**Hand-over note after the visit to the gadget retailer**

They want a foldable mini camera quadcopter: a palm-sized, four-rotor aircraft sold as a gift and carried in a pocket. They plan 200,000 a year. Buyers fly it indoors or outside on still days, and film through a phone.

What they asked for:

- **Folded size:** no more than 72 x 72 x 34 mm with the propellers on. That is the recess in their carton.
- **Flying mass:** 28 g, which they intend to print on the box. The camera is the only payload.
- **Flight:** five minutes a charge, at a mean draw of 9 W from 3.7 V. It must hold its height by itself.
- **Picture and control:** live forward view over 2.4 GHz Wi-Fi, and control out to 30 m.
- **Battery:** changed by hand without tools, and impossible to fit the wrong way round. Spares ride in pockets with keys. Their USB charger is already tooled, with a keyed two-pole connector of BT2.0 pattern: 1.0 mm poles at 2.0 mm pitch.
- **Folding:** by hand, and each rotor must stay where it is put, open or stowed. Someone will push an open rotor further the way it opens; 5 N there must do no harm.
- **Falls:** 1 m onto a wooden floor, then fly again.
- **Blocked rotors:** all four caught in a curtain must not burn anything out.
- **Guards:** an optional guard must be able to clip on under each rotor.

Cost aim: under 9 US dollars ex works, with camera and battery, without handset and charger. The buyer was firmer on this than on anything except the carton. Processes and suppliers are ours to choose.

# The design

## What each rotor must lift

At 28 g each rotor hovers with 7 g. My piece-by-piece sum comes to about 32 g, so I size for 8 g. The centre of mass lies an estimated 1.9 mm behind the middle of the rotors, which stand 54 mm apart fore and aft. A rear rotor therefore carries 16 g x 28.9/27 / 2 = 8.6 g.

Ideal hover power falls as the disc grows, so I want the largest propeller that still folds into the carton.

## Fitting 40 mm propellers into the carton

| Choice | Option | Result |
|---|---|---|
| Rotors | Fixed, beside a 27 mm body | (72 - 27)/2 leaves 22 mm discs, and 40/22 = 1.8 times the ideal hover power. Rejected |
| | On arms that swing sideways | 40 mm discs. **Chosen** |
| Stowing | All arms at 86° | Motor centres 6 mm apart with 8 mm pods: they collide. Rejected |
| | Rear at 86°, front at 56° outside them | Centres 12 mm apart, blades side by side. **Chosen** |
| Motors | Brushless | Four three-phase drivers work against the cost aim. Rejected |
| | Brushed coreless, 6 x 15 mm | One transistor each. **Chosen** |
| Holding the arms | Steel springs | 800,000 more parts a year to buy and fit. Rejected |
| | Leaves moulded into the body | No extra part. **Chosen** |
| Battery | Bare pouch on a lead | Saves about 3 g, but the foil meets the keys. Rejected |
| | Welded case that slides in | **Chosen** |

The pivots stand at x ±17.8 and y ±19.5 mm, and each rotor 16.5 mm from its pivot. The front arms open 24° past straight out and the rear arms 30°. The rear pair folds first and the front pair parks outside it.

## Rotor torque

The motor turns 50,000 rpm unloaded and stalls at 1 mN·m. At half speed it gives 0.5 mN·m, or 0.0005 x 2,618 rad/s = 1.3 W. The ideal power for 11 g on a 40 mm disc is 0.108 N x 6.0 m/s = 0.65 W, so 11 g asks for a rotor half as good as ideal. That thrust is an estimate. There is no gearing; the motor's own bushes carry the shaft.

The propeller is pressed on the 0.8 mm shaft. Its bore is 0.75 mm and never over 0.77 mm, because this grip alone drives it.

## A pivot that turns freely but stays put

Clamping the arm with its screw would give a torque that fades as the plastic creeps. Here the frame seats on top of a 3.6 mm post at 19.8 mm, while the arm's eye ends at 19.2 mm under a thrust face at 19.3 mm. The screw holds the frame and the eye keeps 0.1 mm of play.

A leaf of the lower body presses a round tooth on the eye's rim:

- **Stiffness:** 2,200 x 3.0 x 1.05³ / (4 x 8.0³) = 3.7 N/mm.
- **Force on the rim:** 0.6 mm of lift less 0.1 mm of play gives 1.9 N.
- **Leaving a notch:** 1.9 N x tan 40° x 3.3 mm = 5 mN·m, and about 9 with friction. That is roughly 0.5 N at the motor.
- **Open:** the notch lies 2° past the stop, so the tooth presses the arm on the stop with about 1.2 N x tan 40° x 3.3 mm = 3 mN·m. The rotor's reaction is 0.5 running and 1 stalled.

The 5 N push becomes 5 x 16.5 / 4.15 = 20 N at the lug's edge. A cheek inside the lug ties that stop to the pivot's boss.

## Three shells, so the arms stay on when the cover comes off

With two shells, the cover would have to hold the upper ends of the pivots. I put a frame between them. It carries the upper lugs, the flight board and the battery latch. The cover adds two hooks, two screws driven from below, and a button cut out as a tongue of its own wall.

| Piece | Material | Process | What the process asks |
|---|---|---|---|
| Lower body, frame, cover | ABS | injection moulding | 0.95 to 1.15 mm walls; undercuts formed through windows, so no slides |
| Arms, two hands | ABS | injection moulding | lead channel open below |
| Feet | PP | injection moulding | one slide, for the cup |
| Propellers, two hands | PP | injection moulding | even 0.7 mm blades, gated at the hub |
| Camera housing | ABS | injection moulding | drawn along the lens axis |
| Battery tray and lid | ABS | injection moulding, ultrasonic weld | energy director on the lid |
| Flight board | FR4 | etched, placed by machine | 18 x 42 x 0.6 mm |
| Insulating sheet; pads | PET; foam | die cutting | flat outlines |

At 200,000 a year eleven moulds pay. Keeping slides out of ten of them serves the cost aim.

## A battery that fits one way and has no release button yet

The cell is 7.5 x 17 x 28 mm, 224 mAh, with 1.05 mm above it for swelling. One of 25 mm would hold 200 mAh, 3 short of what five minutes take; the longer one adds 0.6 g and fits the same case. The lid's long edges are bevelled, and two keys in the bay's mouth refuse a pack that is upside down. The connector is keyed as well.

A tongue of the frame drops behind a 0.9 mm ridge on the lid. The ridge's ramps are 25° going in and 50° coming out, so a pull lifts the tongue. I estimate about 4 N in and 6 N out.

## Electronics, leads and blocked rotors

The board carries the controller, radio, inertial sensor and a barometer for holding height. The Wi-Fi camera module is bought. A 31 mm aerial wire is a quarter wave at 2.4 GHz.

Four stalled motors draw 6.0 A, and about 6.3 A with the rest. The connector is rated 9 A and the cell's protection trips at 8 A, so protection alone would not stop a stall. The controller reads a shunt and cuts the motors after 0.3 s. Should its firmware hang, nothing else would, so the controller's watchdog, which has a clock of its own, resets it after 0.3 s without a sign from the loop that reads the shunt. A reset lets go of the four transistors, and a resistor from each gate to ground switches its motor off. The motors stay off until the pilot starts them again.

Each motor's two leads rise in a duct of the foot, pass a clip in the arm, and lie slack in a well of the lug before a slot in the side wall. Opening an arm uses up the slack and does not pull on the plugs.

## Assembly and service

1. Camera and video module go into the lower body.
2. Arms, with motors and feet on, drop on their posts.
3. The frame goes on with four screws, then the insulating sheet.
4. The battery plug goes into its bulkhead, then the board is screwed down and the leads are plugged in.
5. The cover snaps on and takes its two screws.
6. Propellers are pressed on, and the pack slides in.

With the pack out, a notch in the belly lets a driver reach the cover's screws.

## Check against the brief

| Target | Verdict |
|---|---|
| 72 x 72 x 34 mm folded | Met: about 65 x 65 x 30 mm, blades turned along the body |
| 28 g | **Missed:** about 32 g. The battery case costs 3 g, and the walls are thick for this size. Question to the retailer: may the box give the weighed mass? Thinner walls would suffer in falls |
| Five minutes, 9 W | To be tested: they take 9 W x 5/60 h / 3.7 V = 203 mAh, and the cell holds 224, for 0.83 Wh / 9 W = 5.5 min. Its discharge curve must show 203/224 = 91% of that charge at 2.4 A. At the estimated hover current, 0.224 Ah / 2.1 A = 6.4 min |
| Holds its height | To be tested; barometer fitted |
| Live picture; 30 m control | To be tested |
| Battery by hand, one way round, to the charger's connector | One way round: met, as an upside-down pack overlaps the keys by about 0.7 mm. Connector: met, with the charger's 1.0 mm poles at 2.0 mm pitch. Pockets: met, as keys find a closed case and 1.0 mm holes too narrow for them. By hand: not shown until the release button is drawn; latch force to be tested, since friction may move it from 4.5 to 10.5 N |
| Rotors stay put | To be tested: 3 mN·m against 1 at the open stop |
| 5 N past open | To be tested; I expect the stop to give toward 10 N |
| 1 m fall | **Missed** by the sum, the rest to be tested. Stopped in 5 mm it is 200 g, or 18 N on the 9.0 g pack, which may jump out. A ramp that holds this at the least friction could take 18 x 10.5/4.5 = 42 N to open, too much for fingertips on a 4 mm cap, so the latch must hold until a finger releases it |
| Blocked rotors | To be tested; the watchdog cuts the motors if the firmware hangs |
| Guard | To be tested once a guard is drawn, which the model lacks; each foot has two pips for it |
| 9 dollars | Not costed, so still open: bought parts, mouldings, board and assembly must be priced before release. Brushed motors, moulded springs and moulds without slides serve it |

The thin spot is thrust: 44 g against 32 g is 1.4 times the weight, but a rear rotor has only 11/8.6 = 1.3 times its load, so climbs are gentle and every gram counts. The 11 g must be measured before the moulds are cut; if it falls short, the blades or the motor must change.

## A loose pack

The model that follows still has the 6 N latch. To be worked out are a square catch that holds 18 N, and a button by which a finger outside the cover lifts it the 0.8 mm that clears the lid's ridge. This holds up the model's release, and so do the cost until it is priced and the mass until the retailer has answered.

design.py (build123d, millimetres) builds the pieces and their assembly, and ends with product, the parts list, where each made piece names the folder of its shop programs. Its other words: bodies: what moves as one, the first standing still; joins: how the copies of a body hold; joints: a tree, each at 0 in the pose drawn; after: joints that move first; holds_by: the pair that keeps a setting, or hand, or load; stops: copies that meet at the end of a range; followers: pushed along until they touch; cables: drawn only; order: each copy with the way it comes from, and how far; show: about six seconds of the product at work; comes_out: pulls right out; limbs: a latch, tab or flap that bends as part of its piece; yearly: how many are made in a year; spec: the ratings, loads, sizes and flows of such a product; drives: what moves each axis; tools: tool points with their payload; balances: it walks, flies, swims or balances; tolerances: datums, sizes and fits that matter, by piece. Part 1 of 2:

FILE: design.py
"""Foldable mini camera quadcopter, arms folded. The nose points to -y; +x is the aircraft's left."""

import math
from functools import cache

from build123d import *


# ---- Body: levels and outline
WALL = 0.95  # cover and frame
SMALL_WALL = 1.05
TUB_WALL = 1.1  # lower body
DRAFT = 1.0
PLAY = 0.1  # a side, between mouldings
BELLY, SEAM, RIM = 3.75, 16.2, 22.0  # underside; lower body to frame; frame to top cover
FLOOR, DECK = BELLY + TUB_WALL, SEAM + WALL
NOSE, TAIL = -33.2, 31.6
BODY_FRONT, BAY_MOUTH = -31.9, 27.4
# Stations along the body: y, half width at the rim, height of the crown, its drop at the shoulder
STATIONS = [(-34, 9.4, 23.2, 0.5), (-27, 11.2, 25.3, 0.8), (-20, 12.4, 26.7, 1.0), (-11, 13.1, 27.8, 1.2),
            (0, 13.4, 28.4, 1.3), (12, 13.2, 28.5, 1.3), (22, 12.6, 28.1, 1.3), (33, 11.4, 26.8, 1.3)]
OVERHANG = 0.15  # of the cover over the frame, at the seam

# ---- Top cover
SHOULDER_X, SHOULDER_R, FACET, RIM_LAND = 9.3, 2.5, 38, 0.5
TAIL_CURVE = [(15, 18), (12.3, 27.6), (9.5, 30.3), (5, 31.3)]
TAIL_LEAN, TAIL_R, NOSE_R = 30, 2.2, 0.6
APRON_W, APRON_T, APRON_BOTTOM = 19.2, 1.15, 15.2
BUTTON_Y, BUTTON_R, BUTTON_NECK, BUTTON_ROOT = 10.6, 2.6, 3.6, 5.0
BUTTON_BEND = 3.6
BUTTON_SLOT = 1.1  # wide enough for a sound blade of mould steel
PIN_Y, PIN_D, PIN_GAP = 12.2, 1.6, 0.25  # under the button; the gap outlasts the scatter of cover, frame, board and switch
DOT_Y, DOT_D, DOT_PITCH, DOTS = 3.5, 0.7, 1.5, 4
WINDOW_X, WINDOW_Y, WINDOW_W, WINDOW_L, WINDOW_SKEW = 9.9, -13.0, 1.4, 3.4, 1.0
HOOK_W, HOOK_BARB, HOOK_TIP = 2.0, 0.55, 1.6  # under each side window
COVER_SCREWS, COVER_BOSS_Z, COVER_BOSS_L = [(-5.5, 24.0), (5.5, 24.0)], RIM - 0.5, 4.9

# ---- Screws: thread-forming, 1.4 x 5 and 1.4 x 4, cross recessed pan head
SCREW_D, SCREW_L, BOARD_SCREW_L, HEAD_D, HEAD_H = 1.4, 5.0, 4.0, 2.7, 1.15
PILOT_D, CLEAR_D, HEAD_ROOM_D, BOSS_D, DRIVER_D = 1.1, 1.6, 3.2, 3.2, 3.4
TIP_ROOM = 0.6

# ---- Pivots
PIVOT_X, PIVOT_Y = 17.8, 19.5
FOLDED, PARKED = 86, 56  # an arm's angle from straight out, toward the middle; the front arms park outside the rear ones
OPEN_FRONT, OPEN_REAR = -24, -30  # they bring the middle of the rotors back toward the centre of mass
LUG_R, LUG_TOP, LUG_BOTTOM, LUG_ROOT = 4.9, 21.9, 13.0, 8.7
LUG_END_WALL, LUG_MID_WALL = 12, 40  # how far the two walls splay toward the body
LUG_DOME, LUG_EDGE, LUG_SILL = 2.2, 1.4, 14.5
LUG_STEP, LUG_LEDGE = 0.3, 19.6  # the dome stands back from the band below it
BLEND_FROM, BLEND_R, BLEND_TURN = 2.0, 4.0, 60  # where the end wall sweeps into the flank
POST_D, SHOULDER_D, POST_TOP, POST_CORE_D = 3.6, 5.0, 19.8, 2.6
END_PLAY = 0.1
CHEEK_AT, CHEEK_SIZE = (0.8, -3.4), (5.6, 3.0)  # in the lug: it backs the open stop, and ties it to the pivot's boss
PIVOT_SEAT = POST_TOP + WALL

# ---- Detent: a leaf of the lower body stands in each lug, and its tooth rides on the rim of the arm's eye
# The tooth is drawn into its notch by more than the eye's play, so that it holds the eye against the post.
# The open notch lies a little beyond the stop: the tooth stays on its flank with 1.2 N, and presses the arm on the stop.
TOOTH_R, NOTCH_DEPTH, NOTCH_FLANK, PRELOAD = 0.6, 0.35, 40, 0.25
OPEN_NOTCH, NOTCH_LEAD = 224, 2  # round the eye, from the beam
(LEAF_X, LEAF_ROOT), (LEAF_TIP_X, LEAF_TIP) = (-3.0, 7.0), (-3.5, -1.7)  # x and y in the lug
LEAF_T, LEAF_H, LEAF_Z = 1.2, 3.0, SEAM + PLAY
LEAF_TIP_T = 0.9  # the leaf tapers, so that its tip stays clear of the frame's side wall when the tooth rides on the rim
LEAF_COVE_R, LEAF_BACK_R, LEAF_FRONT_R = 1.5, 0.4, 0.3  # its root is rounded underneath and on both sides
LEAF_BLOCK = [(LEAF_X, LEAF_ROOT), (LEAF_X, 7.4), (-4.7, 8.8), (-5.7, 8.8), (-5.7, LEAF_ROOT)]
LEAF_FOOTING = [(-2.5, LEAF_ROOT), (-2.5, 7.5), (-4.7, 9.3), (-5.7, 9.3), (-5.7, LEAF_ROOT)]

# ---- Motor leads
LEAD_D, CLIP_X = 0.5, 9.0  # two ribs in the arm's channel grip the pair
LEAD_SLOT_Y = -2.3  # in the lug: the frame clamps the pair in this slot of the side wall
LEAD_GRIP = 0.1  # clip and slot squeeze the insulation by so much

# ---- Arm and motor pod
ARM_L, ARM_W, ARM_H = 16.5, 5.2, 3.0
ARM_TOP = SEAM + ARM_H
EYE_BORE, EYE_D = POST_D + 2 * PLAY, 6.6
POD_D, POD_BOTTOM, POD_TOP, POD_MOUTH_D = 8.0, 12.6, 23.5, 4.0
CATCH_W, CATCH_H, CATCH_TOP, CATCH_PLAY = 1.0, 0.55, 21.0, 0.2

# ---- Foot: a cup under the motor, two straps that snap on the pod, and a duct for the leads
FOOT_D, FOOT_H, SOLE_R = 6.6, 2.4, 1.4
STRAP_W, STRAP_TOP, STRAP_FOOT_R, STRAP_WINDOW_H = 3.5, 23.7, 4.3, 4.0
PIP_Z, PIP_D = 5.0, 1.0  # where a guard clips on
DUCT_W, DUCT_DEPTH, DUCT_FLOOR = 1.6, 4.7, 3.9

# ---- Coreless motor 6 x 15
MOTOR_D, MOTOR_L, SHAFT_D, SHAFT_OUT, MOTOR_NOSE_D = 6.0, 15.0, 0.8, 4.5, 2.2
MOTOR_Z = POD_TOP - SMALL_WALL
MOTOR_FIT, SEAT_L, CRUSH, CRUSH_R, CRUSH_RIBS = 0.04, 2.9, 0.1, 0.15, 6  # the socket is just wider than the can, and its ribs grip

# ---- Propeller
PROP_R, PROP_Z = 20.0, 27.1
BLADE = [(1.0, 1.1), (3, 2.1), (6, 3.2), (11, 3.8), (15.5, 3.2), (18.7, 1.8)]  # radius, half chord
TWIST = [(0.8, 30), (5, 27), (10, 22), (15, 18), (20.5, 15)]  # radius, blade angle: loads the motor to its greatest power
BLADE_T = 0.7  # thinnest wall that PP fills
BLADE_EDGE = 0.28
BLADE_BAND, CAMBER = 6.0, 0.8  # half width of the curved band that a blade is cut from, and its sag
HUB_D, HUB_BELOW, HUB_ABOVE, HUB_WAIST = 3.2, 2.9, 2.9, 1.1
HUB_BORE = 0.75  # the trade's bore for a 0.8 mm shaft
HUB_BORE_LIMITS = (-0.04, 0.02)  # its grip is all that holds and drives the propeller, so the largest bore is still tight
PROP_AZIMUTH = [99, 93, 99, 102]

# ---- Camera
CAMERA_W, CAMERA_H, CAMERA_FRONT, CAMERA_BACK, LENS_Z = 13.4, 10.2, -29.8, -20.7, 10.0
COLLAR_D, COLLAR_L = 8.8, 0.7
EAR_W, EAR_H, EAR_FRONT = 16.0, 2.8, -28.0
FLANGE_W, FLANGE_GRIP_X = 18.6, 8.8
BARREL_D, BARREL_L, LENS_D = 6.8, 3.4, 1.8
HOLDER_W, HOLDER_L = 8.0, 3.8
EAR_BOTTOM = LENS_Z - EAR_H / 2
HOLDER_Y = CAMERA_FRONT + SMALL_WALL

# ---- Lower body
CHIN_Z, CHIN_Y, CHIN_R, BELLY_R, TUMBLE = 13.6, -19.8, 8.0, 2.2, 2.5
BULKHEAD_Y, RIB_T = -8.1, 1.1
RAIL_TOP, RAIL_PLAY, RAIL_FLARE = 6.9, 0.15, (0.5, 6.0)  # the rails of the battery bay widen toward its mouth
GRIP_RIB_R = 0.3  # crush ribs for the camera and the battery plug
VIDEO_VENTS, BAY_VENTS = (14.0, 2, -12.8, 6.0, 1.5), (4.1, 4, 7.5, 24.0, 2.8)  # pitch, count, y, length, width

# ---- Frame: bars across the deck (from y, to y)
BARS = [(BODY_FRONT, -29.0), (-20.7, -19.0), (-9.2, -4.4), (5.4, 10.2), (22.9, BAY_MOUTH)]
LEDGE_L, BAR_RIB_H = 4.4, 1.9
SHELF_W, SHELF_FRONT = 16.0, -22.3  # over the camera's flange
REST_Y, FRONT_REST_X, REAR_REST_X = 20.0, (2.2, 7.4), 6.9  # ribs under both ends of the board, where its plugs are pressed in
# Battery latch: a tongue of the frame, whose barb drops behind a ridge on the pack's lid. A pull on the pack helps to lift the tongue,
# so it cannot lock itself: it clicks in at about 4 N and lets go at about 6 N
LATCH_ROOT_W, LATCH_W, LATCH_T, LATCH_ROOT, LATCH_TIP = 11.0, 4.4, 1.3, BARS[3][1], 21.1
LATCH_H, LATCH_HOLD, LATCH_LEAD, LATCH_CREST, LATCH_Y = 0.9, 50, 25, 0.5, 20.3  # the ridge's height, its two ramps, its flat, and the foot of its steeper ramp
LATCH_PRELOAD = 0.05

# ---- Battery pack, 38 x 24 x 18
PACK_L, PACK_W, PACK_H = 38.0, 24.0, 18.0
CASE_W, CASE_BOTTOM, CASE_TOP, PACK_SPLIT = 20.0, FLOOR, SEAM - 0.2, 12.0
CAP_FRONT, CAP_L, CAP_R, CASE_R = BAY_MOUTH, 4.0, 3.0, 1.5
PACK_FRONT = CAP_FRONT + CAP_L - PACK_L
LATCH_Z = CASE_TOP + LATCH_H + PLAY  # the tongue's underside
CASE_LEAD_IN = (1.5, 2.5)  # on the two front corners
KEY_BEVEL = 2.2  # on the lid's long edges: only they pass the two keys in the bay's mouth
GRIP_R, GRIP_YS = 0.55, (28.1, 29.6)  # finger ribs on the cap's sides
CAP_W = PACK_W - 2 * GRIP_R
DIRECTOR_W, DIRECTOR_H = 0.6, 0.25  # energy director for ultrasonic welding
# Battery connector, BT2.0 pattern: two 1.0 mm banana poles at 2.0 mm pitch; two bevelled corners key the socket's barrel in the plug's shroud
POLE_PITCH, POLE_D, POLE_L = 2.0, 1.0, 2.3
SOCKET_FACE, SOCKET_OUT, SOCKET_IN = (4.6, 2.6, 0.8), 2.8, 3.5  # width, height, bevel; its length outside the pack, and inside with its tails
SHROUD_FACE, PLUG_L = (6.0, 4.0, 1.2), 4.8
CONNECTOR_RIM, CONNECTOR_RIM_T = 0.7, 0.8
PLUG_MOUTH, SOCKET_BACK = PACK_FRONT - PLAY, PACK_FRONT + SMALL_WALL + PLAY + CONNECTOR_RIM_T
CELL_T, CELL_W, CELL_L, PROTECTION_L = 7.5, 17.0, 28.0, 3.0
CELL_TAPE = (12.0, 16.0, 0.5)
CELL_Y = PACK_FRONT + SOCKET_IN + PROTECTION_L + CELL_L / 2  # the socket's tails are soldered straight into the protection board
CELL_Z = CASE_BOTTOM + SMALL_WALL + CELL_TAPE[2]  # leaves 1.05 mm under the lid for swelling

# ---- Flight board
BOARD_W, BOARD_L, BOARD_T, BOARD_Z, BOARD_R = 18.0, 42.0, 0.6, 20.2, 1.0
BOARD_TOP = BOARD_Z + BOARD_T
BOARD_NOTCH = (1.6, 3.6)  # for the cover's hooks
BOARD_SCREWS, BOARD_PEGS, PEG_D = [(-6.0, -7.5), (6.0, 8.5)], [(6.0, -7.5), (-6.0, 8.5)], 1.2
SWITCH_SIZE, PLUNGER_D, PLUNGER_H, SWITCH_TRAVEL = (3.0, 2.5, 1.2), 1.5, 0.4, 0.2  # B3U-1000P
BAROMETER_AT, BAROMETER_SIZE, FOAM_SIZE = (-5.6, 0.0), (2.0, 2.5, 1.0), (4.5, 4.5, 3.0)
FOAM_SQUEEZE, FOAM_BOSS_D = 1.0, 3.8  # between the barometer and the cover; the foam is drawn free, half of it into each
FOAM_Z = BOARD_TOP + BAROMETER_SIZE[2] - FOAM_SQUEEZE / 2
FOAM_BOSS_Z = FOAM_Z + FOAM_SIZE[2] - FOAM_SQUEEZE / 2
# Wire-to-board connectors, JST ACH, 1.2 mm pitch, mated from above
ACH_PITCH, ACH_L, ACH_H, ACH_SIDE = 1.2, 4.3, 1.4, 0.7
MOTOR_SOCKET_X, MOTOR_SOCKET_Y, VIDEO_SOCKET_Y = 6.3, 17.6, -18.2
SUPPLY_PAD_Y, SUPPLY_PAD_PITCH, AERIAL_PAD = -13.8, 2.4, (0.0, 19.0)

# ---- Die-cut film and foam
FILM_W, FILM_L, FILM_T, PAD_R = 20.0, 12.4, 0.2, 0.6
FILM_Y = (BOARD_SCREWS[0][1] + BOARD_SCREWS[1][1]) / 2

# ---- Wi-Fi video module
VIDEO_SIZE, VIDEO_Y, VIDEO_TAPE = (18.0, 10.4, 0.8), -14.2, (10.0, 6.5, 2.0)
VIDEO_Z = FLOOR + VIDEO_TAPE[2]
VIDEO_TOP = VIDEO_Z + VIDEO_SIZE[2]
RIBBON_W, RIBBON_T, RIBBON_SOCKET = 6.0, 0.2, (8.0, 2.6, 1.2)
VIDEO_FRONT = VIDEO_Y - VIDEO_SIZE[1] / 2

ON_BASE = (Align.CENTER, Align.CENTER, Align.MIN)
HANGING = (Align.CENTER, Align.CENTER, Align.MAX)
UP, DOWN = (0, 0, 1), (0, 0, -1)
CORNERS = {"front left": (1, -1), "front right": (-1, -1), "rear left": (1, 1), "rear right": (-1, 1)}
LEFT = ("front left", "rear left")


def tan(angle):
    return math.tan(math.radians(angle))


def polar(radius, angle):
    return Vector(radius * math.cos(math.radians(angle)), radius * math.sin(math.radians(angle)))


def pivot(corner):
    side, end = CORNERS[corner]
    return side * PIVOT_X, end * PIVOT_Y


def heading(corner, fold):
    """The direction of a corner's arm about z, from +x, at that angle of fold."""
    side, end = CORNERS[corner]
    return -end * fold if side > 0 else 180 + end * fold


def hand(corner):
    """1 where arm A sits, -1 for its mirror image B: their eyes are notched on opposite sides."""
    return math.prod(CORNERS[corner])


def opened(corner):
    return OPEN_FRONT if "front" in corner else OPEN_REAR


def stowed(corner):
    return PARKED if "front" in corner else FOLDED


def in_lug(corner, x, y):
    """A place in a corner's lug, from its pivot: x outward, y toward the middle of the body."""
    side, end = CORNERS[corner]
    return side * (PIVOT_X + x), end * (PIVOT_Y - y)


def tooth_angle(corner):
    """Where the detent's tooth stands round a pivot, so that one notch serves front and rear."""
    return OPEN_NOTCH - NOTCH_LEAD + opened(corner)


def level(z):
    return Plane.XY.offset(z)


# ---------------------------------------------------------------- outer bodies


def plan(z, inset):
    """The body's outline from above, longer than the body."""
    with BuildSketch(level(z)) as outline:
        with BuildLine():
            left = Spline([(half - inset, y) for y, half, *_ in STATIONS])
            right = Spline([(inset - half, y) for y, half, *_ in STATIONS])
            Line(left @ 0, right @ 0)
            Line(left @ 1, right @ 1)
        make_face()
    return outline.sketch


def flanks(z0, z1, inset, lean):
    """The space between the side walls: inset at the seam, and leaning in upward by that angle."""
    with BuildPart() as space:
        loft([plan(z, OVERHANG + inset + (z - SEAM) * tan(lean)) for z in (z0, z1)], ruled=True)
    return space.part


def span(front, back, height, lean):
    """The space between two drafted end faces, from the seam up or down."""
    with BuildPart() as space:
        with BuildSketch(level(SEAM)):
            with Locations((0, (front + back) / 2)):
                Rectangle(2 * PIVOT_X, back - front)
        extrude(amount=height, taper=lean)
    return space.part


def crown_section(y, half, top, drop, inset):
    radius = (SHOULDER_X**2 + drop**2) / (2 * drop)
    foot = half + RIM_LAND * tan(FACET) - inset / math.cos(math.radians(FACET))
    with BuildSketch(Plane.XZ.offset(-y)) as section:
        with Locations((0, RIM - 5)):
            Trapezoid(2 * (foot + 5 * tan(FACET)), 13, 90 - FACET, align=(Align.CENTER, Align.MIN))
        with Locations((0, top - radius)):
            Circle(radius - inset, mode=Mode.INTERSECT)
        fillet(section.vertices().filter_by_position(Axis.Y, RIM - 4, RIM + 10), SHOULDER_R - inset)
    return section.sketch


@cache
def canopy(inset):
    """The top cover as a solid: a shallow crown, a facet along each side and a raked tail."""
    with BuildPart() as solid:
        loft([crown_section(*station, inset) for station in STATIONS])
        with BuildSketch(level(RIM - 1)):
            curve = [(x * (1 - inset / 14), y + tan(TAIL_LEAN) - 1.2 * inset) for x, y in [*TAIL_CURVE, (0, TAIL)]]
            with BuildLine():
                tail = Spline(curve + [(-x, y) for x, y in curve[-2::-1]])
                nose = NOSE + inset * APRON_T / WALL
                Polyline(tail @ 1, (-curve[0][0], nose - 1), (curve[0][0], nose - 1), tail @ 0)
            make_face()
        extrude(amount=12, dir=(0, -tan(TAIL_LEAN), 1), mode=Mode.INTERSECT)
        split(bisect_by=Plane.XZ.offset(-nose), keep=Keep.BOTTOM)
        # The crown is blended into the tail and the nose
        ends = solid.faces().sort_by(Axis.Y)
        for end, radius in ((ends[-1], TAIL_R), (ends[0], NOSE_R)):
            if radius > inset:
                fillet(end.edges().sort_by(Axis.Z)[1:], radius - inset)
        extrude(plan(RIM, inset), 10, dir=UP, mode=Mode.INTERSECT)
    return solid.part


@cache
def tub(inset):
    """The lower body as a solid: upright flanks, a flat belly and a chin that slopes up to the nose."""
    slope = (CHIN_Z - BELLY) / (CHIN_Y - BODY_FRONT)
    lift = inset * math.hypot(1, slope)
    with BuildPart() as solid:
        add(flanks(BELLY - 1, RIM, inset, -TUMBLE))
        with BuildSketch(Plane.YZ) as profile:
            knee = CHIN_Y + (lift - inset) / slope
            Polygon((NOSE - 3, BELLY + inset + slope * (knee - NOSE + 3)), (knee, BELLY + inset), (TAIL + 3, BELLY + inset),
                    (TAIL + 3, RIM + 1), (NOSE - 3, RIM + 1), align=None)
            fillet(profile.vertices().group_by(Axis.Y)[0].sort_by(Axis.X)[0], CHIN_R - inset)
        extrude(amount=PIVOT_X, both=True, mode=Mode.INTERSECT)
        fillet([e for e in solid.edges() if abs(e.center().X) > 5 and e.center().Z < SEAM and STATIONS[0][0] + 0.1 < e.center().Y < STATIONS[-1][0] - 0.1], BELLY_R - inset)
        add(span(BODY_FRONT + inset, BAY_MOUTH, -SEAM, DRAFT), mode=Mode.INTERSECT)
    return solid.part


def lug_outline(inset):
    """The front left lug at the seam: round at the pivot, with two walls that splay toward the body."""
    radius = LUG_R - inset
    with BuildSketch(Plane((PIVOT_X, -PIVOT_Y, SEAM))) as outline:
        with BuildLine():
            a, b = polar(radius, -90 - LUG_END_WALL), polar(radius, 90 - LUG_MID_WALL)
            centre = polar(LUG_R + BLEND_R, -90 - LUG_END_WALL) + polar(BLEND_FROM, 180 - LUG_END_WALL)
            blend = CenterArc(centre, BLEND_R + LUG_R - radius, 90 - LUG_END_WALL, BLEND_TURN)
            c = blend @ 1
            Line(blend @ 0, a)
            ThreePointArc(a, (radius, 0), b)
            Polyline(b, (-LUG_ROOT, b.Y + (LUG_ROOT + b.X) * tan(LUG_MID_WALL)), (-LUG_ROOT, c.Y - (LUG_ROOT + c.X) * tan(BLEND_TURN - LUG_END_WALL)), c)
        make_face()
    return outline.sketch


@cache
def lugs(height, edge, inset, step=0):
    """The four lugs as solids, from the seam up or down to that level. step: their sides stand back so far."""
    with BuildPart() as solid:
        way, last = (UP, -1) if height > SEAM else (DOWN, 0)
        extrude(lug_outline(inset + step), abs(height - SEAM) - inset, dir=way)
        draft(solid.faces().sort_by(Axis.Z)[1:-1].sort_by(Axis.X)[1:], Plane((0, 0, SEAM), z_dir=way), DRAFT)
        rim = solid.edges().group_by(Axis.Z)[last]
        fillet(rim.sort_by(Axis.X)[1:], edge - inset)
        mirror(about=Plane.XZ)
        mirror(about=Plane.YZ)
    return solid.part


@cache
def swing_room():
    """What the four arms sweep in their lugs. Its two sides are their stops."""
    with BuildPart() as room:
        for corner in LEFT:
            first, last = (heading(corner, fold) for fold in (opened(corner), FOLDED))
            middle = (first + last) / 2
            apex = polar(-ARM_W / 2 / math.sin(math.radians(abs(last - first) / 2)), middle)
            with BuildSketch(Plane((*pivot(corner), LUG_SILL))):
                Polygon(*(apex + polar(reach, angle) for reach, angle in ((0, 0), (11, min(first, last)), (13, middle), (11, max(first, last)))), align=None)
            extrude(amount=ARM_TOP + END_PLAY - LUG_SILL)
        mirror(about=Plane.YZ)
    return room.part


def case_outline(inset):
    """The pack's case at its split, with a lead-in on both front corners."""
    (across, along), half, front = CASE_LEAD_IN, CASE_W / 2 - inset, PACK_FRONT + inset
    slant = math.degrees(math.atan2(across, along))
    side = [(CASE_W / 2 - across - inset * tan(45 - slant / 2), front), (half, PACK_FRONT + along + inset * tan(slant / 2)), (half, CAP_FRONT + 1.4)]
    with BuildSketch(level(PACK_SPLIT)) as outline:
        Polygon(*side, *[(-x, y) for x, y in reversed(side)], align=None)
    return outline.sketch


def cap_outline(inset):
    with BuildSketch(Plane((0, CAP_FRONT + inset, PACK_SPLIT))) as outline:
        Rectangle(CAP_W - 2 * inset, CAP_L - 2 * inset, align=(Align.CENTER, Align.MIN))
        fillet(outline.vertices().group_by(Axis.Y)[-1], CAP_R - inset - 0.4)
    return outline.sketch


def key_corner(inset):
    """What the bevel takes from the lid's left edge, in section."""
    reach = KEY_BEVEL + inset * math.sqrt(2)
    with BuildSketch() as corner:
        with Locations((CASE_W / 2, CASE_TOP)):
            Polygon((-reach - 1, 1), (1, -reach - 1), (1, 1), align=None)
    return corner.sketch


@cache
def pack(inset):
    """The battery pack as a solid: the case that slides into the bay, and the cap that ends the body."""
    with BuildPart() as solid:
        for case_end, cap_end in ((CASE_BOTTOM, BELLY), (CASE_TOP, BELLY + PACK_H)):
            way, last = (UP, -1) if case_end > PACK_SPLIT else (DOWN, 0)
            with BuildPart() as case:
                extrude(case_outline(inset), abs(case_end - PACK_SPLIT) - inset, dir=way, taper=DRAFT)
                fillet(case.edges().group_by(Axis.Z)[last].sort_by(Axis.Y)[:-1], CASE_R - inset)
                with BuildSketch(Plane.XZ):
                    add(key_corner(inset))
                    mirror(about=Plane.YZ)
                extrude(amount=PACK_L, both=True, mode=Mode.SUBTRACT)
            with BuildPart() as cap:
                extrude(cap_outline(inset), abs(cap_end - PACK_SPLIT) - inset, dir=way, taper=DRAFT / 2)
                fillet(cap.edges().group_by(Axis.Z)[last].sort_by(Axis.Y)[1:], BELLY_R - inset)
    return solid.part


def keyed(width, height, bevel, grow=0):
    """The section of a battery connector: its two lower corners are bevelled."""
    with BuildSketch() as face:
        Rectangle(width + 2 * grow, height + 2 * grow)
        chamfer(face.vertices().group_by(Axis.Y)[0], bevel + grow * (2 - math.sqrt(2)))
    return face.sketch


def across_bay(y):
    """A sketch plane on the battery connector's axis, whose normal points forward."""
    return Plane((0, y, PACK_SPLIT), x_dir=(1, 0, 0), z_dir=(0, -1, 0))


# ---------------------------------------------------------------- mouldings


def hook_face(z):
    """The x of a cover hook's outer face at that height."""
    return WINDOW_X + (RIM + 4 - z) * tan(DRAFT)


@cache
def hook_windows():
    """The two side windows of the cover, carried down to the barbs that are moulded through them."""
    with BuildPart() as windows:
        with BuildSketch(Plane((hook_face(SEAM - PLAY), WINDOW_Y, SEAM - PLAY))):
            w, half, skew = WINDOW_W - 0.3, WINDOW_L / 2 - 0.15, WINDOW_SKEW / 2
            Polygon((0, skew - half), (w, -skew - half), (w, half - skew), (0, half + skew), align=None)
        extrude(amount=13, taper=-DRAFT)
        mirror(about=Plane.YZ)
    return windows.part


def keyhole(grow):
    with BuildSketch(level(RIM)) as outline:
        with Locations((0, BUTTON_Y)):
            Circle(BUTTON_R + grow)
        with Locations((0, BUTTON_ROOT)):
            Rectangle(BUTTON_NECK + 2 * grow, BUTTON_Y - BUTTON_ROOT, align=(Align.CENTER, Align.MIN))
    return outline.sketch


@cache
def make_top_cover():
    pin_tip = BOARD_TOP + SWITCH_SIZE[2] + PLUNGER_H + PIN_GAP
    with BuildPart() as inside:
        # Two snap hooks that catch under the frame's ledges
        with BuildSketch(Plane.XZ.offset(-WINDOW_Y)):
            barb, tip, root = SEAM - PLAY, SEAM - PLAY - HOOK_TIP, RIM + 7
            Polygon((hook_face(root) + 0.3, root), (hook_face(root) - WALL, root), (hook_face(tip) - WALL, tip), (hook_face(tip) - 0.2, tip),
                    (hook_face(barb) + HOOK_BARB, barb - 0.4), (hook_face(barb) + HOOK_BARB, barb + 0.3), align=None)
        extrude(amount=HOOK_W, both=True)
        with BuildSketch(Plane((WINDOW_X, WINDOW_Y, tip))):
            Rectangle(4 * WINDOW_W, HOOK_W)
        extrude(amount=root - tip, taper=-DRAFT / 2, mode=Mode.INTERSECT)
        mirror(about=Plane.YZ)
        # Screw bosses, and the pin that presses the switch
        with BuildSketch(level(COVER_BOSS_Z)):
            with Locations(*COVER_SCREWS):
                Circle(BOSS_D / 2)
        extrude(amount=7, taper=-DRAFT)
        with BuildSketch(Plane((0, PIN_Y, pin_tip))):
            Circle(PIN_D / 2)
        extrude(amount=7, taper=-DRAFT)
        # A tube carries the barometer's foam, so that no adhesive comes near the sensor's vent
        with BuildSketch(Plane((*BAROMETER_AT, FOAM_BOSS_Z))):
            Circle(FOAM_BOSS_D / 2)
        extrude(amount=7, taper=-DRAFT)
        with Locations((*BAROMETER_AT, FOAM_BOSS_Z)):
            Cone(FOAM_BOSS_D / 2 - SMALL_WALL, FOAM_BOSS_D / 2 - SMALL_WALL - 0.1, 7, align=ON_BASE, mode=Mode.SUBTRACT)
        # Four tabs that centre the cover between the frame's walls
        for y, half, *_ in STATIONS[4:6]:
            with BuildSketch(level(RIM - 1)):
                with GridLocations(2 * (half - OVERHANG - WALL - 2 * PLAY - 0.7), 0, 2, 1):
                    with Locations((0, y)):
                        Rectangle(1.4, WALL)
            extrude(amount=5, taper=-DRAFT / 2)
        with BuildPart(mode=Mode.INTERSECT):
            add(canopy(WALL / 2))
            with Locations((0, 0, RIM)):
                Box(2 * PIVOT_X, 2 * TAIL, RIM, align=HANGING)
    with BuildPart() as cover:
        add(canopy(0))
        add(canopy(WALL), mode=Mode.SUBTRACT)
        add(inside.part)
        # Nose apron, with a bevel along its lower edge
        with BuildPart() as apron:
            with BuildSketch(Plane((0, NOSE, RIM))):
                Rectangle(APRON_W, APRON_T, align=(Align.CENTER, Align.MIN))
            extrude(amount=APRON_BOTTOM - RIM, taper=DRAFT * 0.7)
            chamfer(apron.edges().group_by(Axis.Z)[0].sort_by(Axis.Y)[0], 0.8, 0.35, reference=apron.faces().sort_by(Axis.Y)[0])
        add(hook_windows(), mode=Mode.SUBTRACT)
        # The slot that frees the button's tongue, and the holes of the four lamps
        with BuildPart(mode=Mode.SUBTRACT):
            extrude(keyhole(BUTTON_SLOT), 8)
            extrude(keyhole(0), 8, mode=Mode.SUBTRACT)
        with Locations((0, DOT_Y, RIM)):
            with GridLocations(DOT_PITCH, 0, DOTS, 1):
                Cylinder(DOT_D / 2, 8, align=ON_BASE, mode=Mode.SUBTRACT)
        with Locations(*[Location((x, y, COVER_BOSS_Z), (180, 0, 0)) for x, y in COVER_SCREWS]):
            CounterSinkHole(PILOT_D / 2, CLEAR_D / 2 - 0.1, COVER_BOSS_L)
    return cover.part


def lug_pockets(inset):
    """The hollows of the upper lugs, outside the frame's side walls."""
    with BuildPart() as pockets:
        add(lugs(LUG_TOP, LUG_DOME, inset, LUG_STEP))
        add(flanks(SEAM - 1, RIM, WALL - inset + PLAY, -DRAFT), mode=Mode.SUBTRACT)
    return pockets.part


@cache
def block_seats():
    """The notches in the frame's side walls that take the root blocks of the detents."""
    with BuildPart() as seats:
        with BuildSketch(level(SEAM)):
            for corner in LEFT:
                Polygon(*[in_lug(corner, x - 0.5 * (x < -5), y) for x, y in LEAF_BLOCK], align=None)
            offset(amount=1.5 * PLAY, kind=Kind.INTERSECTION)
        extrude(amount=LEAF_Z + LEAF_H + PLAY - SEAM, taper=DRAFT * 0.6)
        mirror(about=Plane.YZ)
    return seats.part


@cache
def ridge_way():
    """The way of the lid's ridge through the frame's last bar and rear wall."""
    with BuildPart() as way:
        with Locations((0, LATCH_TIP, SEAM)):
            Box(LATCH_W + 8 * PLAY, BAY_MOUTH + 1 - LATCH_TIP, DECK + PLAY - SEAM, align=(Align.CENTER, Align.MIN, Align.MIN))
    return way.part


@cache
def make_frame():
    pivots = [pivot(corner) for corner in CORNERS]
    with BuildPart() as frame:
        add(flanks(SEAM, RIM, 0, DRAFT * 0.6))
        add(span(BODY_FRONT, BAY_MOUTH, RIM - SEAM, DRAFT * 0.6), mode=Mode.INTERSECT)
        add(lugs(LUG_TOP, LUG_DOME, 0, LUG_STEP))
        add(lugs(LUG_LEDGE, LUG_STEP / 2, 0))
        add(lug_pockets(WALL), mode=Mode.SUBTRACT)
        with BuildPart():
            with Locations(*[(*in_lug(corner, *CHEEK_AT), SEAM) for corner in CORNERS]):
                Box(*CHEEK_SIZE, LUG_TOP - SEAM, align=ON_BASE)
            add(lug_pockets(WALL / 2), mode=Mode.INTERSECT)
            with Locations(*[(x, y, SEAM) for x, y in pivots]):
                Cone(EYE_D / 2 + 2.5 * PLAY, EYE_D / 2 + 2 * PLAY, ARM_TOP + END_PLAY - SEAM, align=ON_BASE, mode=Mode.SUBTRACT)
        add(swing_room(), mode=Mode.SUBTRACT)
        # The room inside, less the deck's bars and the ledges for the cover's hooks
        with BuildPart(mode=Mode.SUBTRACT):
            add(flanks(SEAM, RIM, WALL + 0.12, -DRAFT * 0.6))
            add(span(BODY_FRONT + WALL + 0.12, BAY_MOUTH - WALL - 0.12, RIM - SEAM, -DRAFT * 0.6), mode=Mode.INTERSECT)
            with BuildSketch(level(SEAM)):
                for front, back in BARS:
                    with Locations((0, (front + back) / 2)):
                        Rectangle(2 * PIVOT_X, back - front)
                with Locations(*[(side * (hook_face(SEAM) + PLAY + 2), WINDOW_Y) for side in (-1, 1)]):
                    Rectangle(4, LEDGE_L)
                with Locations((0, SHELF_FRONT)):
                    Rectangle(SHELF_W, BARS[1][1] - SHELF_FRONT, align=(Align.CENTER, Align.MIN))
                # The battery plug goes down through this notch
                with Locations((0, PLUG_MOUTH + 3 * PLAY)):
                    Rectangle(SHROUD_FACE[0] + 2 * CONNECTOR_RIM + 6 * PLAY, PLUG_L, align=(Align.CENTER, Align.MAX), mode=Mode.SUBTRACT)
            extrude(amount=WALL, mode=Mode.SUBTRACT)
        add(block_seats(), mode=Mode.SUBTRACT)
        add(ridge_way(), mode=Mode.SUBTRACT)
        # Pivot bosses: a thrust face over the eye, a shallow pilot for the post and a well for the screw's head
        with Locations(*[(x, y, ARM_TOP + END_PLAY) for x, y in pivots]):
            Cylinder(EYE_D / 2 - 0.3, LUG_TOP - ARM_TOP - END_PLAY - 0.7, align=ON_BASE)
            Cylinder(EYE_BORE / 2, POST_TOP - ARM_TOP - END_PLAY, align=ON_BASE, mode=Mode.SUBTRACT)
        with Locations(*[(x, y, LUG_TOP) for x, y in pivots]):
            CounterBoreHole(CLEAR_D / 2, HEAD_ROOM_D / 2, LUG_TOP - PIVOT_SEAT, 3)
        # A rib stiffens the bar that carries the latch, and the board under the button
        with BuildPart():
            with BuildSketch(Plane((0, BARS[3][1] - RIB_T / 2 - 0.05, DECK + BAR_RIB_H))):
                Rectangle(2 * PIVOT_X, RIB_T)
            extrude(amount=-BAR_RIB_H, taper=-DRAFT)
            add(flanks(SEAM, RIM, WALL / 2, 0), mode=Mode.INTERSECT)
        # Pillars and pegs of the flight board
        with BuildSketch(level(BOARD_Z)):
            with Locations(*BOARD_SCREWS):
                Circle(BOSS_D / 2)
            with Locations(*BOARD_PEGS):
                Circle(BOSS_D / 2 - 0.4)
        extrude(amount=DECK - BOARD_Z, taper=-DRAFT)
        with Locations(*[(x, y, BOARD_Z) for x, y in BOARD_PEGS]):
            Cone(PEG_D / 2, PEG_D / 2 - 0.1, BOARD_T + 0.3, align=ON_BASE)
        with Locations(*[(x, y, BOARD_Z) for x, y in BOARD_SCREWS]):
            CounterSinkHole(PILOT_D / 2, CLEAR_D / 2 - 0.1, BOARD_Z - SEAM)
        # Rests under the board's ends: the front ones bear on the camera's flange, the rear ones on the hollow pillars
        with BuildSketch(level(BOARD_Z)):
            for side in (-1, 1):
                with Locations((side * sum(FRONT_REST_X) / 2, -REST_Y)):
                    Rectangle(FRONT_REST_X[1] - FRONT_REST_X[0], RIB_T, align=(Align.CENTER, Align.MAX))
                with Locations((side * REAR_REST_X, REST_Y)):
                    Rectangle(RIB_T, BARS[-1][0] - REST_Y, align=(Align.CENTER, Align.MIN))
        extrude(amount=SEAM - BOARD_Z, taper=-DRAFT * 0.6)
        # Hollow pillars for the cover's screws, which go in from below
        with BuildSketch(level(RIM)):
            with Locations(*COVER_SCREWS):
                Circle(HEAD_ROOM_D / 2 + WALL + 0.1)
        extrude(amount=SEAM - RIM, taper=-DRAFT)
        with Locations(*[(x, y, RIM) for x, y in COVER_SCREWS]):
            CounterBoreHole(CLEAR_D / 2, BOSS_D / 2 + PLAY, RIM - COVER_BOSS_Z, 3)
        with BuildSketch(level(COVER_BOSS_Z - WALL)):
            with Locations(*COVER_SCREWS):
                Circle(HEAD_ROOM_D / 2)
        extrude(amount=-5, taper=-DRAFT, mode=Mode.SUBTRACT)
        # Battery latch: the tongue and its barb
        with BuildSketch(Plane((0, LATCH_ROOT - RIB_T / 2, LATCH_Z))):
            root, tip, length = LATCH_ROOT_W / 2, LATCH_W / 2, LATCH_TIP - LATCH_ROOT + RIB_T / 2
            Polygon((root, 0), (tip, length), (-tip, length), (-root, 0), align=None)
        extrude(amount=LATCH_T)
        with BuildSketch(Plane.YZ):
            with Locations((LATCH_Y - LATCH_PRELOAD, CASE_TOP)):
                top = LATCH_Z - CASE_TOP
                Polygon((-PLAY / tan(LATCH_HOLD), PLAY), (LATCH_CREST / 2, PLAY), (LATCH_TIP - LATCH_Y, top), (-top / tan(LATCH_HOLD), top), align=None)
        extrude(amount=LATCH_W / 2 - PLAY, both=True)
        # Two keys in the bay's mouth refuse a pack that is upside down
        with BuildPart():
            with BuildSketch(Plane.XZ.offset(-BAY_MOUTH)):
                add(key_corner(-1.5 * PLAY))
                with Locations((CASE_W / 2 + 0.6, SEAM)):
                    Rectangle(CASE_W / 2, KEY_BEVEL, align=Align.MAX, mode=Mode.INTERSECT)
                mirror(about=Plane.YZ)
            extrude(amount=RIB_T)
    return frame.part


def crush_rib(height):
    """An upright rib, pointed at the top, which gives way to what is pressed past it."""
    with BuildPart() as rib:
        Cylinder(GRIP_RIB_R, height, align=ON_BASE)
        with Locations((0, 0, height)):
            Cone(GRIP_RIB_R, GRIP_RIB_R / 4, 1, align=ON_BASE)
    return rib.part


@cache
def leaf_windows():
    """The windows in the lugs' floors, through which the undersides of the detents' leaves are moulded."""
    with BuildPart() as windows:
        with BuildSketch(level(LEAF_Z)):
            leaf, tooth, tip = LEAF_X + PLAY / 2, PLAY - SHOULDER_D / 2, LEAF_TIP - PLAY
            for corner in LEFT:
                Polygon(*[in_lug(corner, x, y) for x, y in ((-LUG_ROOT, tip), (tooth, tip), (tooth, 0.3), (leaf, 1.5), (leaf, LEAF_ROOT), (-LUG_ROOT, LEAF_ROOT))], align=None)
        extrude(amount=LUG_BOTTOM - 0.5 - LEAF_Z, taper=-DRAFT)
        fillet(windows.edges().group_by(Axis.Z)[-1].group_by(lambda edge: abs(edge.center().Y))[0], LEAF_COVE_R)
        mirror(about=Plane.YZ)
        add(flanks(LUG_BOTTOM - 1, RIM, -PLAY / 2, -TUMBLE), mode=Mode.SUBTRACT)
    return windows.part


@cache
def detent_leaves():
    """The leaves with their root blocks, down to the lugs' floors: the windows cut their undersides."""
    leaf = [(LEAF_X - LEAF_T, LEAF_ROOT), (LEAF_TIP_X - LEAF_TIP_T, LEAF_TIP), (LEAF_TIP_X, LEAF_TIP)]
    with BuildPart() as leaves:
        with BuildSketch(level(LEAF_Z + LEAF_H)) as outline:
            for corner in LEFT:
                Polygon(*[in_lug(corner, x, y) for x, y in LEAF_BLOCK + leaf], align=None)
                fillet(outline.vertices().sort_by_distance((*in_lug(corner, *leaf[0]), 0))[0], LEAF_BACK_R)
        extrude(amount=LUG_BOTTOM + WALL - LEAF_Z - LEAF_H, taper=-DRAFT * 0.6)
        # Below the seam, each root block fills the corner between the side wall and the lug's wall
        with BuildSketch(level(SEAM)):
            for corner in LEFT:
                Polygon(*[in_lug(corner, x, y) for x, y in LEAF_FOOTING], align=None)
                with Locations(in_lug(corner, LEAF_X + LEAF_FRONT_R, LEAF_ROOT)):
                    Circle(LEAF_FRONT_R, mode=Mode.SUBTRACT)
        extrude(amount=LUG_BOTTOM + LUG_EDGE - SEAM - 0.6)
        # Round teeth, with a lead-in for the eye
        for corner in LEFT:
            centre = polar(EYE_D / 2 - NOTCH_DEPTH - PRELOAD + TOOTH_R, tooth_angle(corner))
            with Locations((*in_lug(corner, centre.X, centre.Y), LEAF_Z)):
                Cylinder(TOOTH_R, LEAF_H - 0.7, align=ON_BASE)
                with Locations((0, 0, LEAF_H - 0.7)):
                    Cone(TOOTH_R, TOOTH_R / 4, 0.6, align=ON_BASE)
        mirror(about=Plane.YZ)
    return leaves.part


@cache
def make_lower_body():
    pivots = [pivot(corner) for corner in CORNERS]
    flange_y, rib = CAMERA_BACK - SMALL_WALL / 2, DRAFT * 0.6
    with BuildPart() as ribs:
        # Two pairs of ribs that take the camera's flange, and its seats between them
        with BuildSketch(level(SEAM - 2)):
            with Locations(*[(0, flange_y + way * (RIB_T + 1.5 * PLAY)) for way in (-1, 1)]):
                Rectangle(2 * PIVOT_X, RIB_T)
        extrude(amount=-SEAM, taper=-rib)
        with Locations((0, flange_y, EAR_BOTTOM)):
            with GridLocations(EAR_W, 0, 2, 1):
                Box(RIB_T, 2 * WALL, EAR_BOTTOM, align=HANGING)
        with BuildSketch(level(BELLY - 1)):
            with Locations((0, flange_y)):
                Rectangle(CAMERA_W + 2 * PLAY, 8)
        extrude(amount=SEAM, taper=-rib, mode=Mode.SUBTRACT)
        # The bulkhead runs from wall to wall, and takes the pack's push and pull; the battery plug fits its slot one way up only
        with BuildSketch(Plane((0, BULKHEAD_Y, SEAM - 1))):
            Rectangle(2 * PIVOT_X, RIB_T)
        extrude(amount=-SEAM, taper=-rib)
        with BuildSketch(across_bay(BULKHEAD_Y)):
            half, low, bevel = SHROUD_FACE[0] / 2 + PLAY, -SHROUD_FACE[1] / 2, SHROUD_FACE[2]
            side = [(half - bevel, low), (half, low + bevel), (half + 0.05, 2), (half + 0.6, SEAM - PACK_SPLIT)]
            Polygon(*side, *[(-x, z) for x, z in reversed(side)], align=None)
        extrude(amount=RIB_T, both=True, mode=Mode.SUBTRACT)
        with Locations(*[(way * (SHROUD_FACE[0] / 2 - CRUSH + GRIP_RIB_R), BULKHEAD_Y, PACK_SPLIT + low + bevel / 2) for way in (-1, 1)]):
            add(crush_rib(2.4))
        # Two rails guide the pack from the mouth to the plug
        with BuildSketch(level(RAIL_TOP)):
            rail, (wider, flare) = CASE_W / 2 + RAIL_PLAY, RAIL_FLARE
            Polygon((rail, PACK_FRONT + 2), (PIVOT_X, PACK_FRONT + 2), (PIVOT_X, BAY_MOUTH), (rail + wider, BAY_MOUTH), (rail, BAY_MOUTH - flare), align=None)
            mirror(about=Plane.YZ)
        extrude(amount=-RAIL_TOP, taper=-rib)
        add(tub(WALL / 2), mode=Mode.INTERSECT)
    with BuildPart() as body:
        add(tub(0))
        add(lugs(LUG_BOTTOM, LUG_EDGE, 0))
        add(tub(TUB_WALL), mode=Mode.SUBTRACT)
        # A well in each lug holds the slack of the motor's leads; the side wall shuts it off from the bay, but for their slot
        with BuildPart(mode=Mode.SUBTRACT):
            add(lugs(LUG_BOTTOM, LUG_EDGE, SMALL_WALL))
            add(flanks(LUG_BOTTOM, RIM, -PLAY, DRAFT), mode=Mode.SUBTRACT)
        with Locations(*[(*in_lug(corner, -6, LEAD_SLOT_Y), SEAM) for corner in CORNERS]):
            Box(3, 2 * LEAD_D + PLAY, LEAD_D - LEAD_GRIP, align=HANGING, mode=Mode.SUBTRACT)
        add(swing_room(), mode=Mode.SUBTRACT)
        add(ribs.part)
        # The bulkhead is blended into the floor and the side walls
        sides = body.faces(Select.LAST).filter_by_position(Axis.Y, BULKHEAD_Y - RIB_T, BULKHEAD_Y + RIB_T).sort_by(SortBy.AREA)[-2:]
        fillet([e for e in sides.edges() if e.center().Z < FLOOR + PLAY or (abs(e.center().X) > CASE_W / 2 and e.center().Z < PACK_SPLIT)], RIB_T / 2)
        # The camera's notch in the chin, wider where its ears pass
        for width, bottom, back in ((CAMERA_W, BELLY - 1, CAMERA_BACK + PLAY), (EAR_W, EAR_BOTTOM, flange_y)):
            with BuildSketch(Plane((0, back, bottom))):
                Rectangle(width + 4 * PLAY, back - NOSE, align=(Align.CENTER, Align.MAX))
            extrude(amount=SEAM, taper=-rib, mode=Mode.SUBTRACT)
        # Four crush ribs grip the camera's flange
        with Locations((0, flange_y, EAR_BOTTOM)):
            with GridLocations(2 * FLANGE_GRIP_X, SMALL_WALL + 2 * (GRIP_RIB_R - CRUSH), 2, 2):
                add(crush_rib(4.4))
        # Pivot posts on their shoulders, cored from below
        with Locations(*[(x, y, LUG_BOTTOM + WALL) for x, y in pivots]):
            Cone(SHOULDER_D / 2 + 0.03, SHOULDER_D / 2 - 0.03, SEAM - LUG_BOTTOM - WALL, align=ON_BASE)
        with Locations(*[(x, y, SEAM) for x, y in pivots]):
            Cone(POST_D / 2 + 0.02, POST_D / 2 - 0.02, POST_TOP - SEAM, align=ON_BASE)
        chamfer(body.edges().group_by(Axis.Z)[-1], 0.2)
        with Locations(*[(x, y, LUG_BOTTOM) for x, y in pivots]):
            Cone(POST_CORE_D / 2, POST_CORE_D / 2 - 0.2, PIVOT_SEAT - SCREW_L - TIP_ROOM - SMALL_WALL - LUG_BOTTOM, align=ON_BASE, mode=Mode.SUBTRACT)
        with Locations(*[(x, y, POST_TOP) for x, y in pivots]):
            CounterSinkHole(PILOT_D / 2, CLEAR_D / 2, SCREW_L - WALL + TIP_ROOM)
        add(detent_leaves())
        add(leaf_windows(), mode=Mode.SUBTRACT)
        # Vents under the video module and the pack; a notch lets a fingernail at the pack's cap, and a driver at the cover's screws
        with BuildSketch(level(BELLY - 1)):
            for pitch, count, y, length, width in (VIDEO_VENTS, BAY_VENTS):
                with Locations((0, y)):
                    with GridLocations(pitch, 0, count, 1):
                        SlotOverall(length, width, rotation=90)
            x, y = COVER_SCREWS[-1]
            with Locations((0, y - DRIVER_D / 2)):
                RectangleRounded(2 * x + DRIVER_D, 3 * DRIVER_D, DRIVER_D / 2, align=(Align.CENTER, Align.MIN))
        extrude(amount=TUB_WALL + 2, mode=Mode.SUBTRACT)
    return body.part


def notch():
    """A notch in the eye's rim, on +x, in which the tooth sinks by the notch's depth."""
    apex = EYE_D / 2 - NOTCH_DEPTH - TOOTH_R * (1 / math.cos(math.radians(NOTCH_FLANK)) - 1)
    back = EYE_D / 2 + PLAY
    with BuildSketch() as wedge:
        Polygon((apex, 0), (back, (apex - back) / tan(NOTCH_FLANK)), (back, (back - apex) / tan(NOTCH_FLANK)), align=None)
        fillet(wedge.vertices().sort_by(Axis.X)[0], TOOTH_R - PLAY)
    return wedge.sketch


@cache
def make_arm_a():
    """Origin on the pivot's axis at floor level; the motor stands on +x."""
    pod, bore, ramp = POD_D / 2, (MOTOR_D + MOTOR_FIT) / 2, CATCH_TOP - 2.8
    with BuildPart() as arm:
        # Beam: a channel, open below, that carries the leads
        with Locations((ARM_L / 2, 0, SEAM)):
            Box(ARM_L, ARM_W, ARM_H, align=ON_BASE)
            chamfer(arm.edges().filter_by(Axis.X).group_by(Axis.Z)[-1], 0.4)
        with BuildSketch(level(SEAM)):
            Rectangle(ARM_L, ARM_W - 2 * SMALL_WALL, align=(Align.MIN, Align.CENTER))
            with Locations((CLIP_X, 0)):
                Rectangle(SMALL_WALL, ARM_W, mode=Mode.SUBTRACT)
            Rectangle(ARM_L, 2 * LEAD_D - LEAD_GRIP, align=(Align.MIN, Align.CENTER))
        extrude(amount=ARM_H - SMALL_WALL, mode=Mode.SUBTRACT)
        # Lead-in of the clip
        chamfer(arm.edges().filter_by(Axis.X).group_by(Axis.Z)[0].filter_by_position(Axis.Y, -LEAD_D, LEAD_D), 0.3)
        # Eye: a closed ring, with a notch for each resting place
        with Locations((0, 0, SEAM)):
            Cylinder(EYE_D / 2, ARM_H, align=ON_BASE)
            Cylinder(EYE_BORE / 2, ARM_H, align=ON_BASE, mode=Mode.SUBTRACT)
        chamfer(arm.edges().filter_by(GeomType.CIRCLE).group_by(SortBy.RADIUS)[0].sort_by(Axis.Z)[0], 0.15)
        with BuildSketch(level(SEAM)):
            for angle in (OPEN_NOTCH, *[tooth_angle(corner) - stowed(corner) for corner in LEFT]):
                add(notch(), rotation=-angle)
        extrude(amount=ARM_H, mode=Mode.SUBTRACT)
        # Pod, with two catches for the foot's straps
        axis, upright = Axis((ARM_L, 0, 0), UP), Plane.YZ.offset(ARM_L)
        with BuildSketch(upright):
            Polygon((0, POD_BOTTOM), (pod - 0.035, POD_BOTTOM), (pod, SEAM), (pod - 0.09, POD_TOP - 0.4), (pod - 0.5, POD_TOP), (0, POD_TOP), align=None)
        revolve(axis=axis)
        with BuildSketch(upright):
            Polygon((pod - 0.3, ramp), (pod - 0.06, ramp), (pod + CATCH_H, CATCH_TOP - 0.5), (pod + CATCH_H, CATCH_TOP), (pod - 0.3, CATCH_TOP), align=None)
            mirror(about=Plane.YZ)
        extrude(amount=CATCH_W / 2, both=True)
        # Motor socket for the 6 mm can, with a lead-in below and a lip above
        with BuildSketch(upright):
            Polygon((0, POD_BOTTOM), (bore + 0.25, POD_BOTTOM), (bore + 0.06, POD_BOTTOM + 0.4), (bore, MOTOR_Z - SEAT_L), (bore, MOTOR_Z), (POD_MOUTH_D / 2, MOTOR_Z),
                    (POD_MOUTH_D / 2, POD_TOP), (0, POD_TOP), align=None)
        revolve(axis=axis, mode=Mode.SUBTRACT)
        # Crush ribs, pointed below
        with Locations((ARM_L, 0, MOTOR_Z - SEAT_L)):
            with PolarLocations(MOTOR_D / 2 - CRUSH + CRUSH_R, CRUSH_RIBS):
                Cylinder(CRUSH_R, SEAT_L, align=ON_BASE)
                Cone(CRUSH_R / 4, CRUSH_R, 1, align=HANGING)
    return arm.part


@cache
def make_arm_b():
    with BuildPart() as arm:
        mirror(make_arm_a(), about=Plane.XZ)
    return arm.part


def foot_room(top):
    """The inside of a foot up to that height: the leads' chamber, the motor's seat, the room between the straps, and the duct."""
    can, pod, seat, cup = MOTOR_D / 2 + 0.05, POD_D / 2 + 0.02, MOTOR_Z - MOTOR_L, POD_BOTTOM - PLAY
    lean = tan(DRAFT * 0.6)
    with BuildPart() as room:
        with BuildSketch(Plane.XZ):
            Polygon((0, SMALL_WALL), (FOOT_D / 2 - SMALL_WALL - 0.7, SMALL_WALL), (FOOT_D / 2 - SMALL_WALL, SMALL_WALL + 0.7), (can - 0.45, seat), (can, seat), (can + (cup - seat) * lean, cup),
                    (pod, cup), (pod + (top - cup) * lean, top), (0, top), align=None)
        revolve(axis=Axis.Z)
        with BuildSketch(level(DUCT_FLOOR)):
            Rectangle(DUCT_DEPTH - 0.1, DUCT_W - 0.25, align=(Align.MAX, Align.CENTER))
        extrude(amount=top - DUCT_FLOOR, taper=-DRAFT * 0.6)
    return room.part

@cache
def make_foot():
    """Origin on the motor's axis at floor level; the duct looks toward the pivot, on -x."""
    cup, strap = POD_BOTTOM - PLAY, POD_D / 2 + SMALL_WALL + 0.03
    with BuildPart() as foot:
        # Straps
        with BuildSketch(Plane.XZ):
            Polygon((0, FOOT_H), (STRAP_FOOT_R, FOOT_H), (strap, cup), (strap + 0.12, STRAP_TOP - 0.3), (strap - 0.2, STRAP_TOP), (0, STRAP_TOP), align=None)
        revolve(axis=Axis.Z)
        Box(STRAP_W, 3 * strap, STRAP_TOP, align=ON_BASE, mode=Mode.INTERSECT)
        with Locations(*[(0, side * (STRAP_FOOT_R - 0.05), PIP_Z) for side in (-1, 1)]):
            Sphere(PIP_D / 2)
        # Cup and sole
        with BuildSketch(Plane.XZ) as profile:
            Polygon((0, 0), (FOOT_D / 2, 0), (FOOT_D / 2, FOOT_H - 0.4), (POD_D / 2 - 0.3, FOOT_H + 0.4), (POD_D / 2 + 0.01, MOTOR_Z - MOTOR_L), (POD_D / 2 + 0.01, cup), (0, cup), align=None)
            fillet(profile.vertices().group_by(Axis.Y)[0].sort_by(Axis.X)[-1], SOLE_R)
        revolve(axis=Axis.Z)
        # Duct
        with BuildSketch(Plane.XZ) as profile:
            with Locations((0, DUCT_FLOOR - SMALL_WALL)):
                Rectangle(DUCT_DEPTH + SMALL_WALL + 0.03, SEAM - PLAY - DUCT_FLOOR + SMALL_WALL, align=(Align.MAX, Align.MIN))
            fillet(profile.vertices().group_by(Axis.Y)[0].sort_by(Axis.X)[0], 0.8)
        extrude(amount=DUCT_W / 2 + SMALL_WALL, both=True)
        add(foot_room(STRAP_TOP + 1), mode=Mode.SUBTRACT)
        # Windows for the pod's catches
        with Locations((0, 0, CATCH_TOP + CATCH_PLAY)):
            Box(CATCH_W + 3 * PLAY, 3 * strap, STRAP_WINDOW_H, align=HANGING, mode=Mode.SUBTRACT)
    return foot.part


def blade_arc(angle, lift):
    """Three points of the blade's cambered section, across it and up."""
    rise = BLADE_BAND * tan(angle)
    return (-BLADE_BAND, lift - rise - CAMBER), (0, lift), (BLADE_BAND, lift + rise - CAMBER)


def blade_section(radius, angle):
    half = BLADE_T / 2 / math.cos(math.radians(angle))
    with BuildSketch(Plane.YZ.offset(radius)) as section:
        with BuildLine():
            back, face = ThreePointArc(*blade_arc(angle, half)), ThreePointArc(*blade_arc(angle, -half))
            Line(back @ 0, face @ 0)
            Line(back @ 1, face @ 1)
        make_face()
    return section.sketch


@cache
def make_propeller_ccw():
    """Lifts when it turns counter-clockwise, seen from above. Origin in the blades' plane."""
    with BuildPart() as blade:
        loft([blade_section(*station) for station in TWIST])
        with BuildSketch():
            with BuildLine():
                edge = Spline([(r, -chord) for r, chord in BLADE] + [(PROP_R, 0)] + BLADE[::-1])
                Line(edge @ 1, edge @ 0)
            make_face()
        extrude(amount=BLADE_BAND, both=True, mode=Mode.INTERSECT)
        fillet([edge for edge in blade.edges() if edge.length > PROP_R / 2], BLADE_EDGE)
    with BuildPart() as propeller:
        with BuildSketch(Plane.XZ):
            with BuildLine():
                Polyline((0, HUB_ABOVE), (0, -HUB_BELOW), (HUB_D / 2 - 0.2, -HUB_BELOW), (HUB_D / 2, -HUB_WAIST - 0.3), (HUB_D / 2, HUB_WAIST))
                EllipticalCenterArc((0, HUB_WAIST), HUB_D / 2, HUB_ABOVE - HUB_WAIST, start_angle=0, arc_size=90)
            make_face()
        revolve(axis=Axis.Z)
        with PolarLocations(0, 2):
            add(blade.part)
        # Press fit on the 0.8 mm shaft, with a lead-in
        with Locations(Location((0, 0, -HUB_BELOW), (180, 0, 0))):
            CounterSinkHole(HUB_BORE / 2, SHAFT_D / 2 + 0.2, MOTOR_Z + SHAFT_OUT - PROP_Z + HUB_BELOW, 60)
    return propeller.part


@cache
def make_propeller_cw():
    with BuildPart() as propeller:
        mirror(make_propeller_ccw(), about=Plane.XZ)
    return propeller.part


def facing_front(y):
    """A sketch plane on the lens's axis, whose normal points forward."""
    return Plane((0, y, LENS_Z), x_dir=(1, 0, 0), z_dir=(0, -1, 0))


@cache
def make_camera_housing():
    flange_y = CAMERA_BACK - SMALL_WALL
    with BuildPart() as housing:
        with BuildSketch(facing_front(CAMERA_BACK)):
            RectangleRounded(CAMERA_W + 0.2, CAMERA_H + 0.2, 0.4)
        extrude(amount=CAMERA_BACK - CAMERA_FRONT, taper=DRAFT * 0.6)
        with BuildSketch(facing_front(CAMERA_BACK)):
            Rectangle(EAR_W, EAR_H)
        extrude(amount=CAMERA_BACK - EAR_FRONT, taper=DRAFT * 0.6)
        # The flange stands on the lower body's seats, and the frame bears on its top
        with Locations((0, flange_y + SMALL_WALL / 2, EAR_BOTTOM)):
            Box(FLANGE_W, SMALL_WALL, SEAM - EAR_BOTTOM, align=ON_BASE)
        with BuildSketch(facing_front(CAMERA_FRONT)):
            Circle(COLLAR_D / 2)
        extrude(amount=COLLAR_L, taper=15)
        with BuildSketch(facing_front(CAMERA_BACK)):
            RectangleRounded(CAMERA_W + 0.2 - 2 * SMALL_WALL, CAMERA_H + 0.2 - 2 * SMALL_WALL, 0.5)
        extrude(amount=CAMERA_BACK - HOLDER_Y, taper=DRAFT * 0.6, mode=Mode.SUBTRACT)
        with BuildSketch(facing_front(HOLDER_Y)):
            Circle(BARREL_D / 2 + PLAY)
        extrude(amount=BARREL_L, mode=Mode.SUBTRACT)
    return housing.part


def socket_notch():
    """The socket's seat, which it fits one way up only."""
    with BuildPart() as notch:
        with BuildSketch(across_bay(PACK_FRONT + SOCKET_IN)):
            add(keyed(*SOCKET_FACE, PLAY / 2))
        extrude(amount=SOCKET_IN + 1)
    return notch.part


def finger_ribs(end):
    """The ribs on the cap's sides, from the split up or down to that level."""
    with BuildPart() as ribs:
        with BuildSketch(level(PACK_SPLIT)):
            with Locations(*[(side * CAP_W / 2, y) for side in (-1, 1) for y in GRIP_YS]):
                Circle(GRIP_R)
        extrude(amount=end - PACK_SPLIT, taper=DRAFT * 0.6)
    return ribs.part


@cache
def make_battery_tray():
    with BuildPart() as tray:
        add(pack(0))
        add(finger_ribs(BELLY + BELLY_R + 0.2))
        add(pack(SMALL_WALL), mode=Mode.SUBTRACT)
        split(bisect_by=level(PACK_SPLIT), keep=Keep.BOTTOM)
        # The rib behind the socket's rim takes the push of the plug
        with BuildSketch(Plane((0, SOCKET_BACK + PLAY, PACK_SPLIT))):
            Rectangle(2 * SOCKET_FACE[0] - 1, SMALL_WALL, align=(Align.CENTER, Align.MIN))
        extrude(amount=CASE_BOTTOM + SMALL_WALL / 2 - PACK_SPLIT, taper=-DRAFT * 0.6)
        add(socket_notch(), mode=Mode.SUBTRACT)
    return tray.part
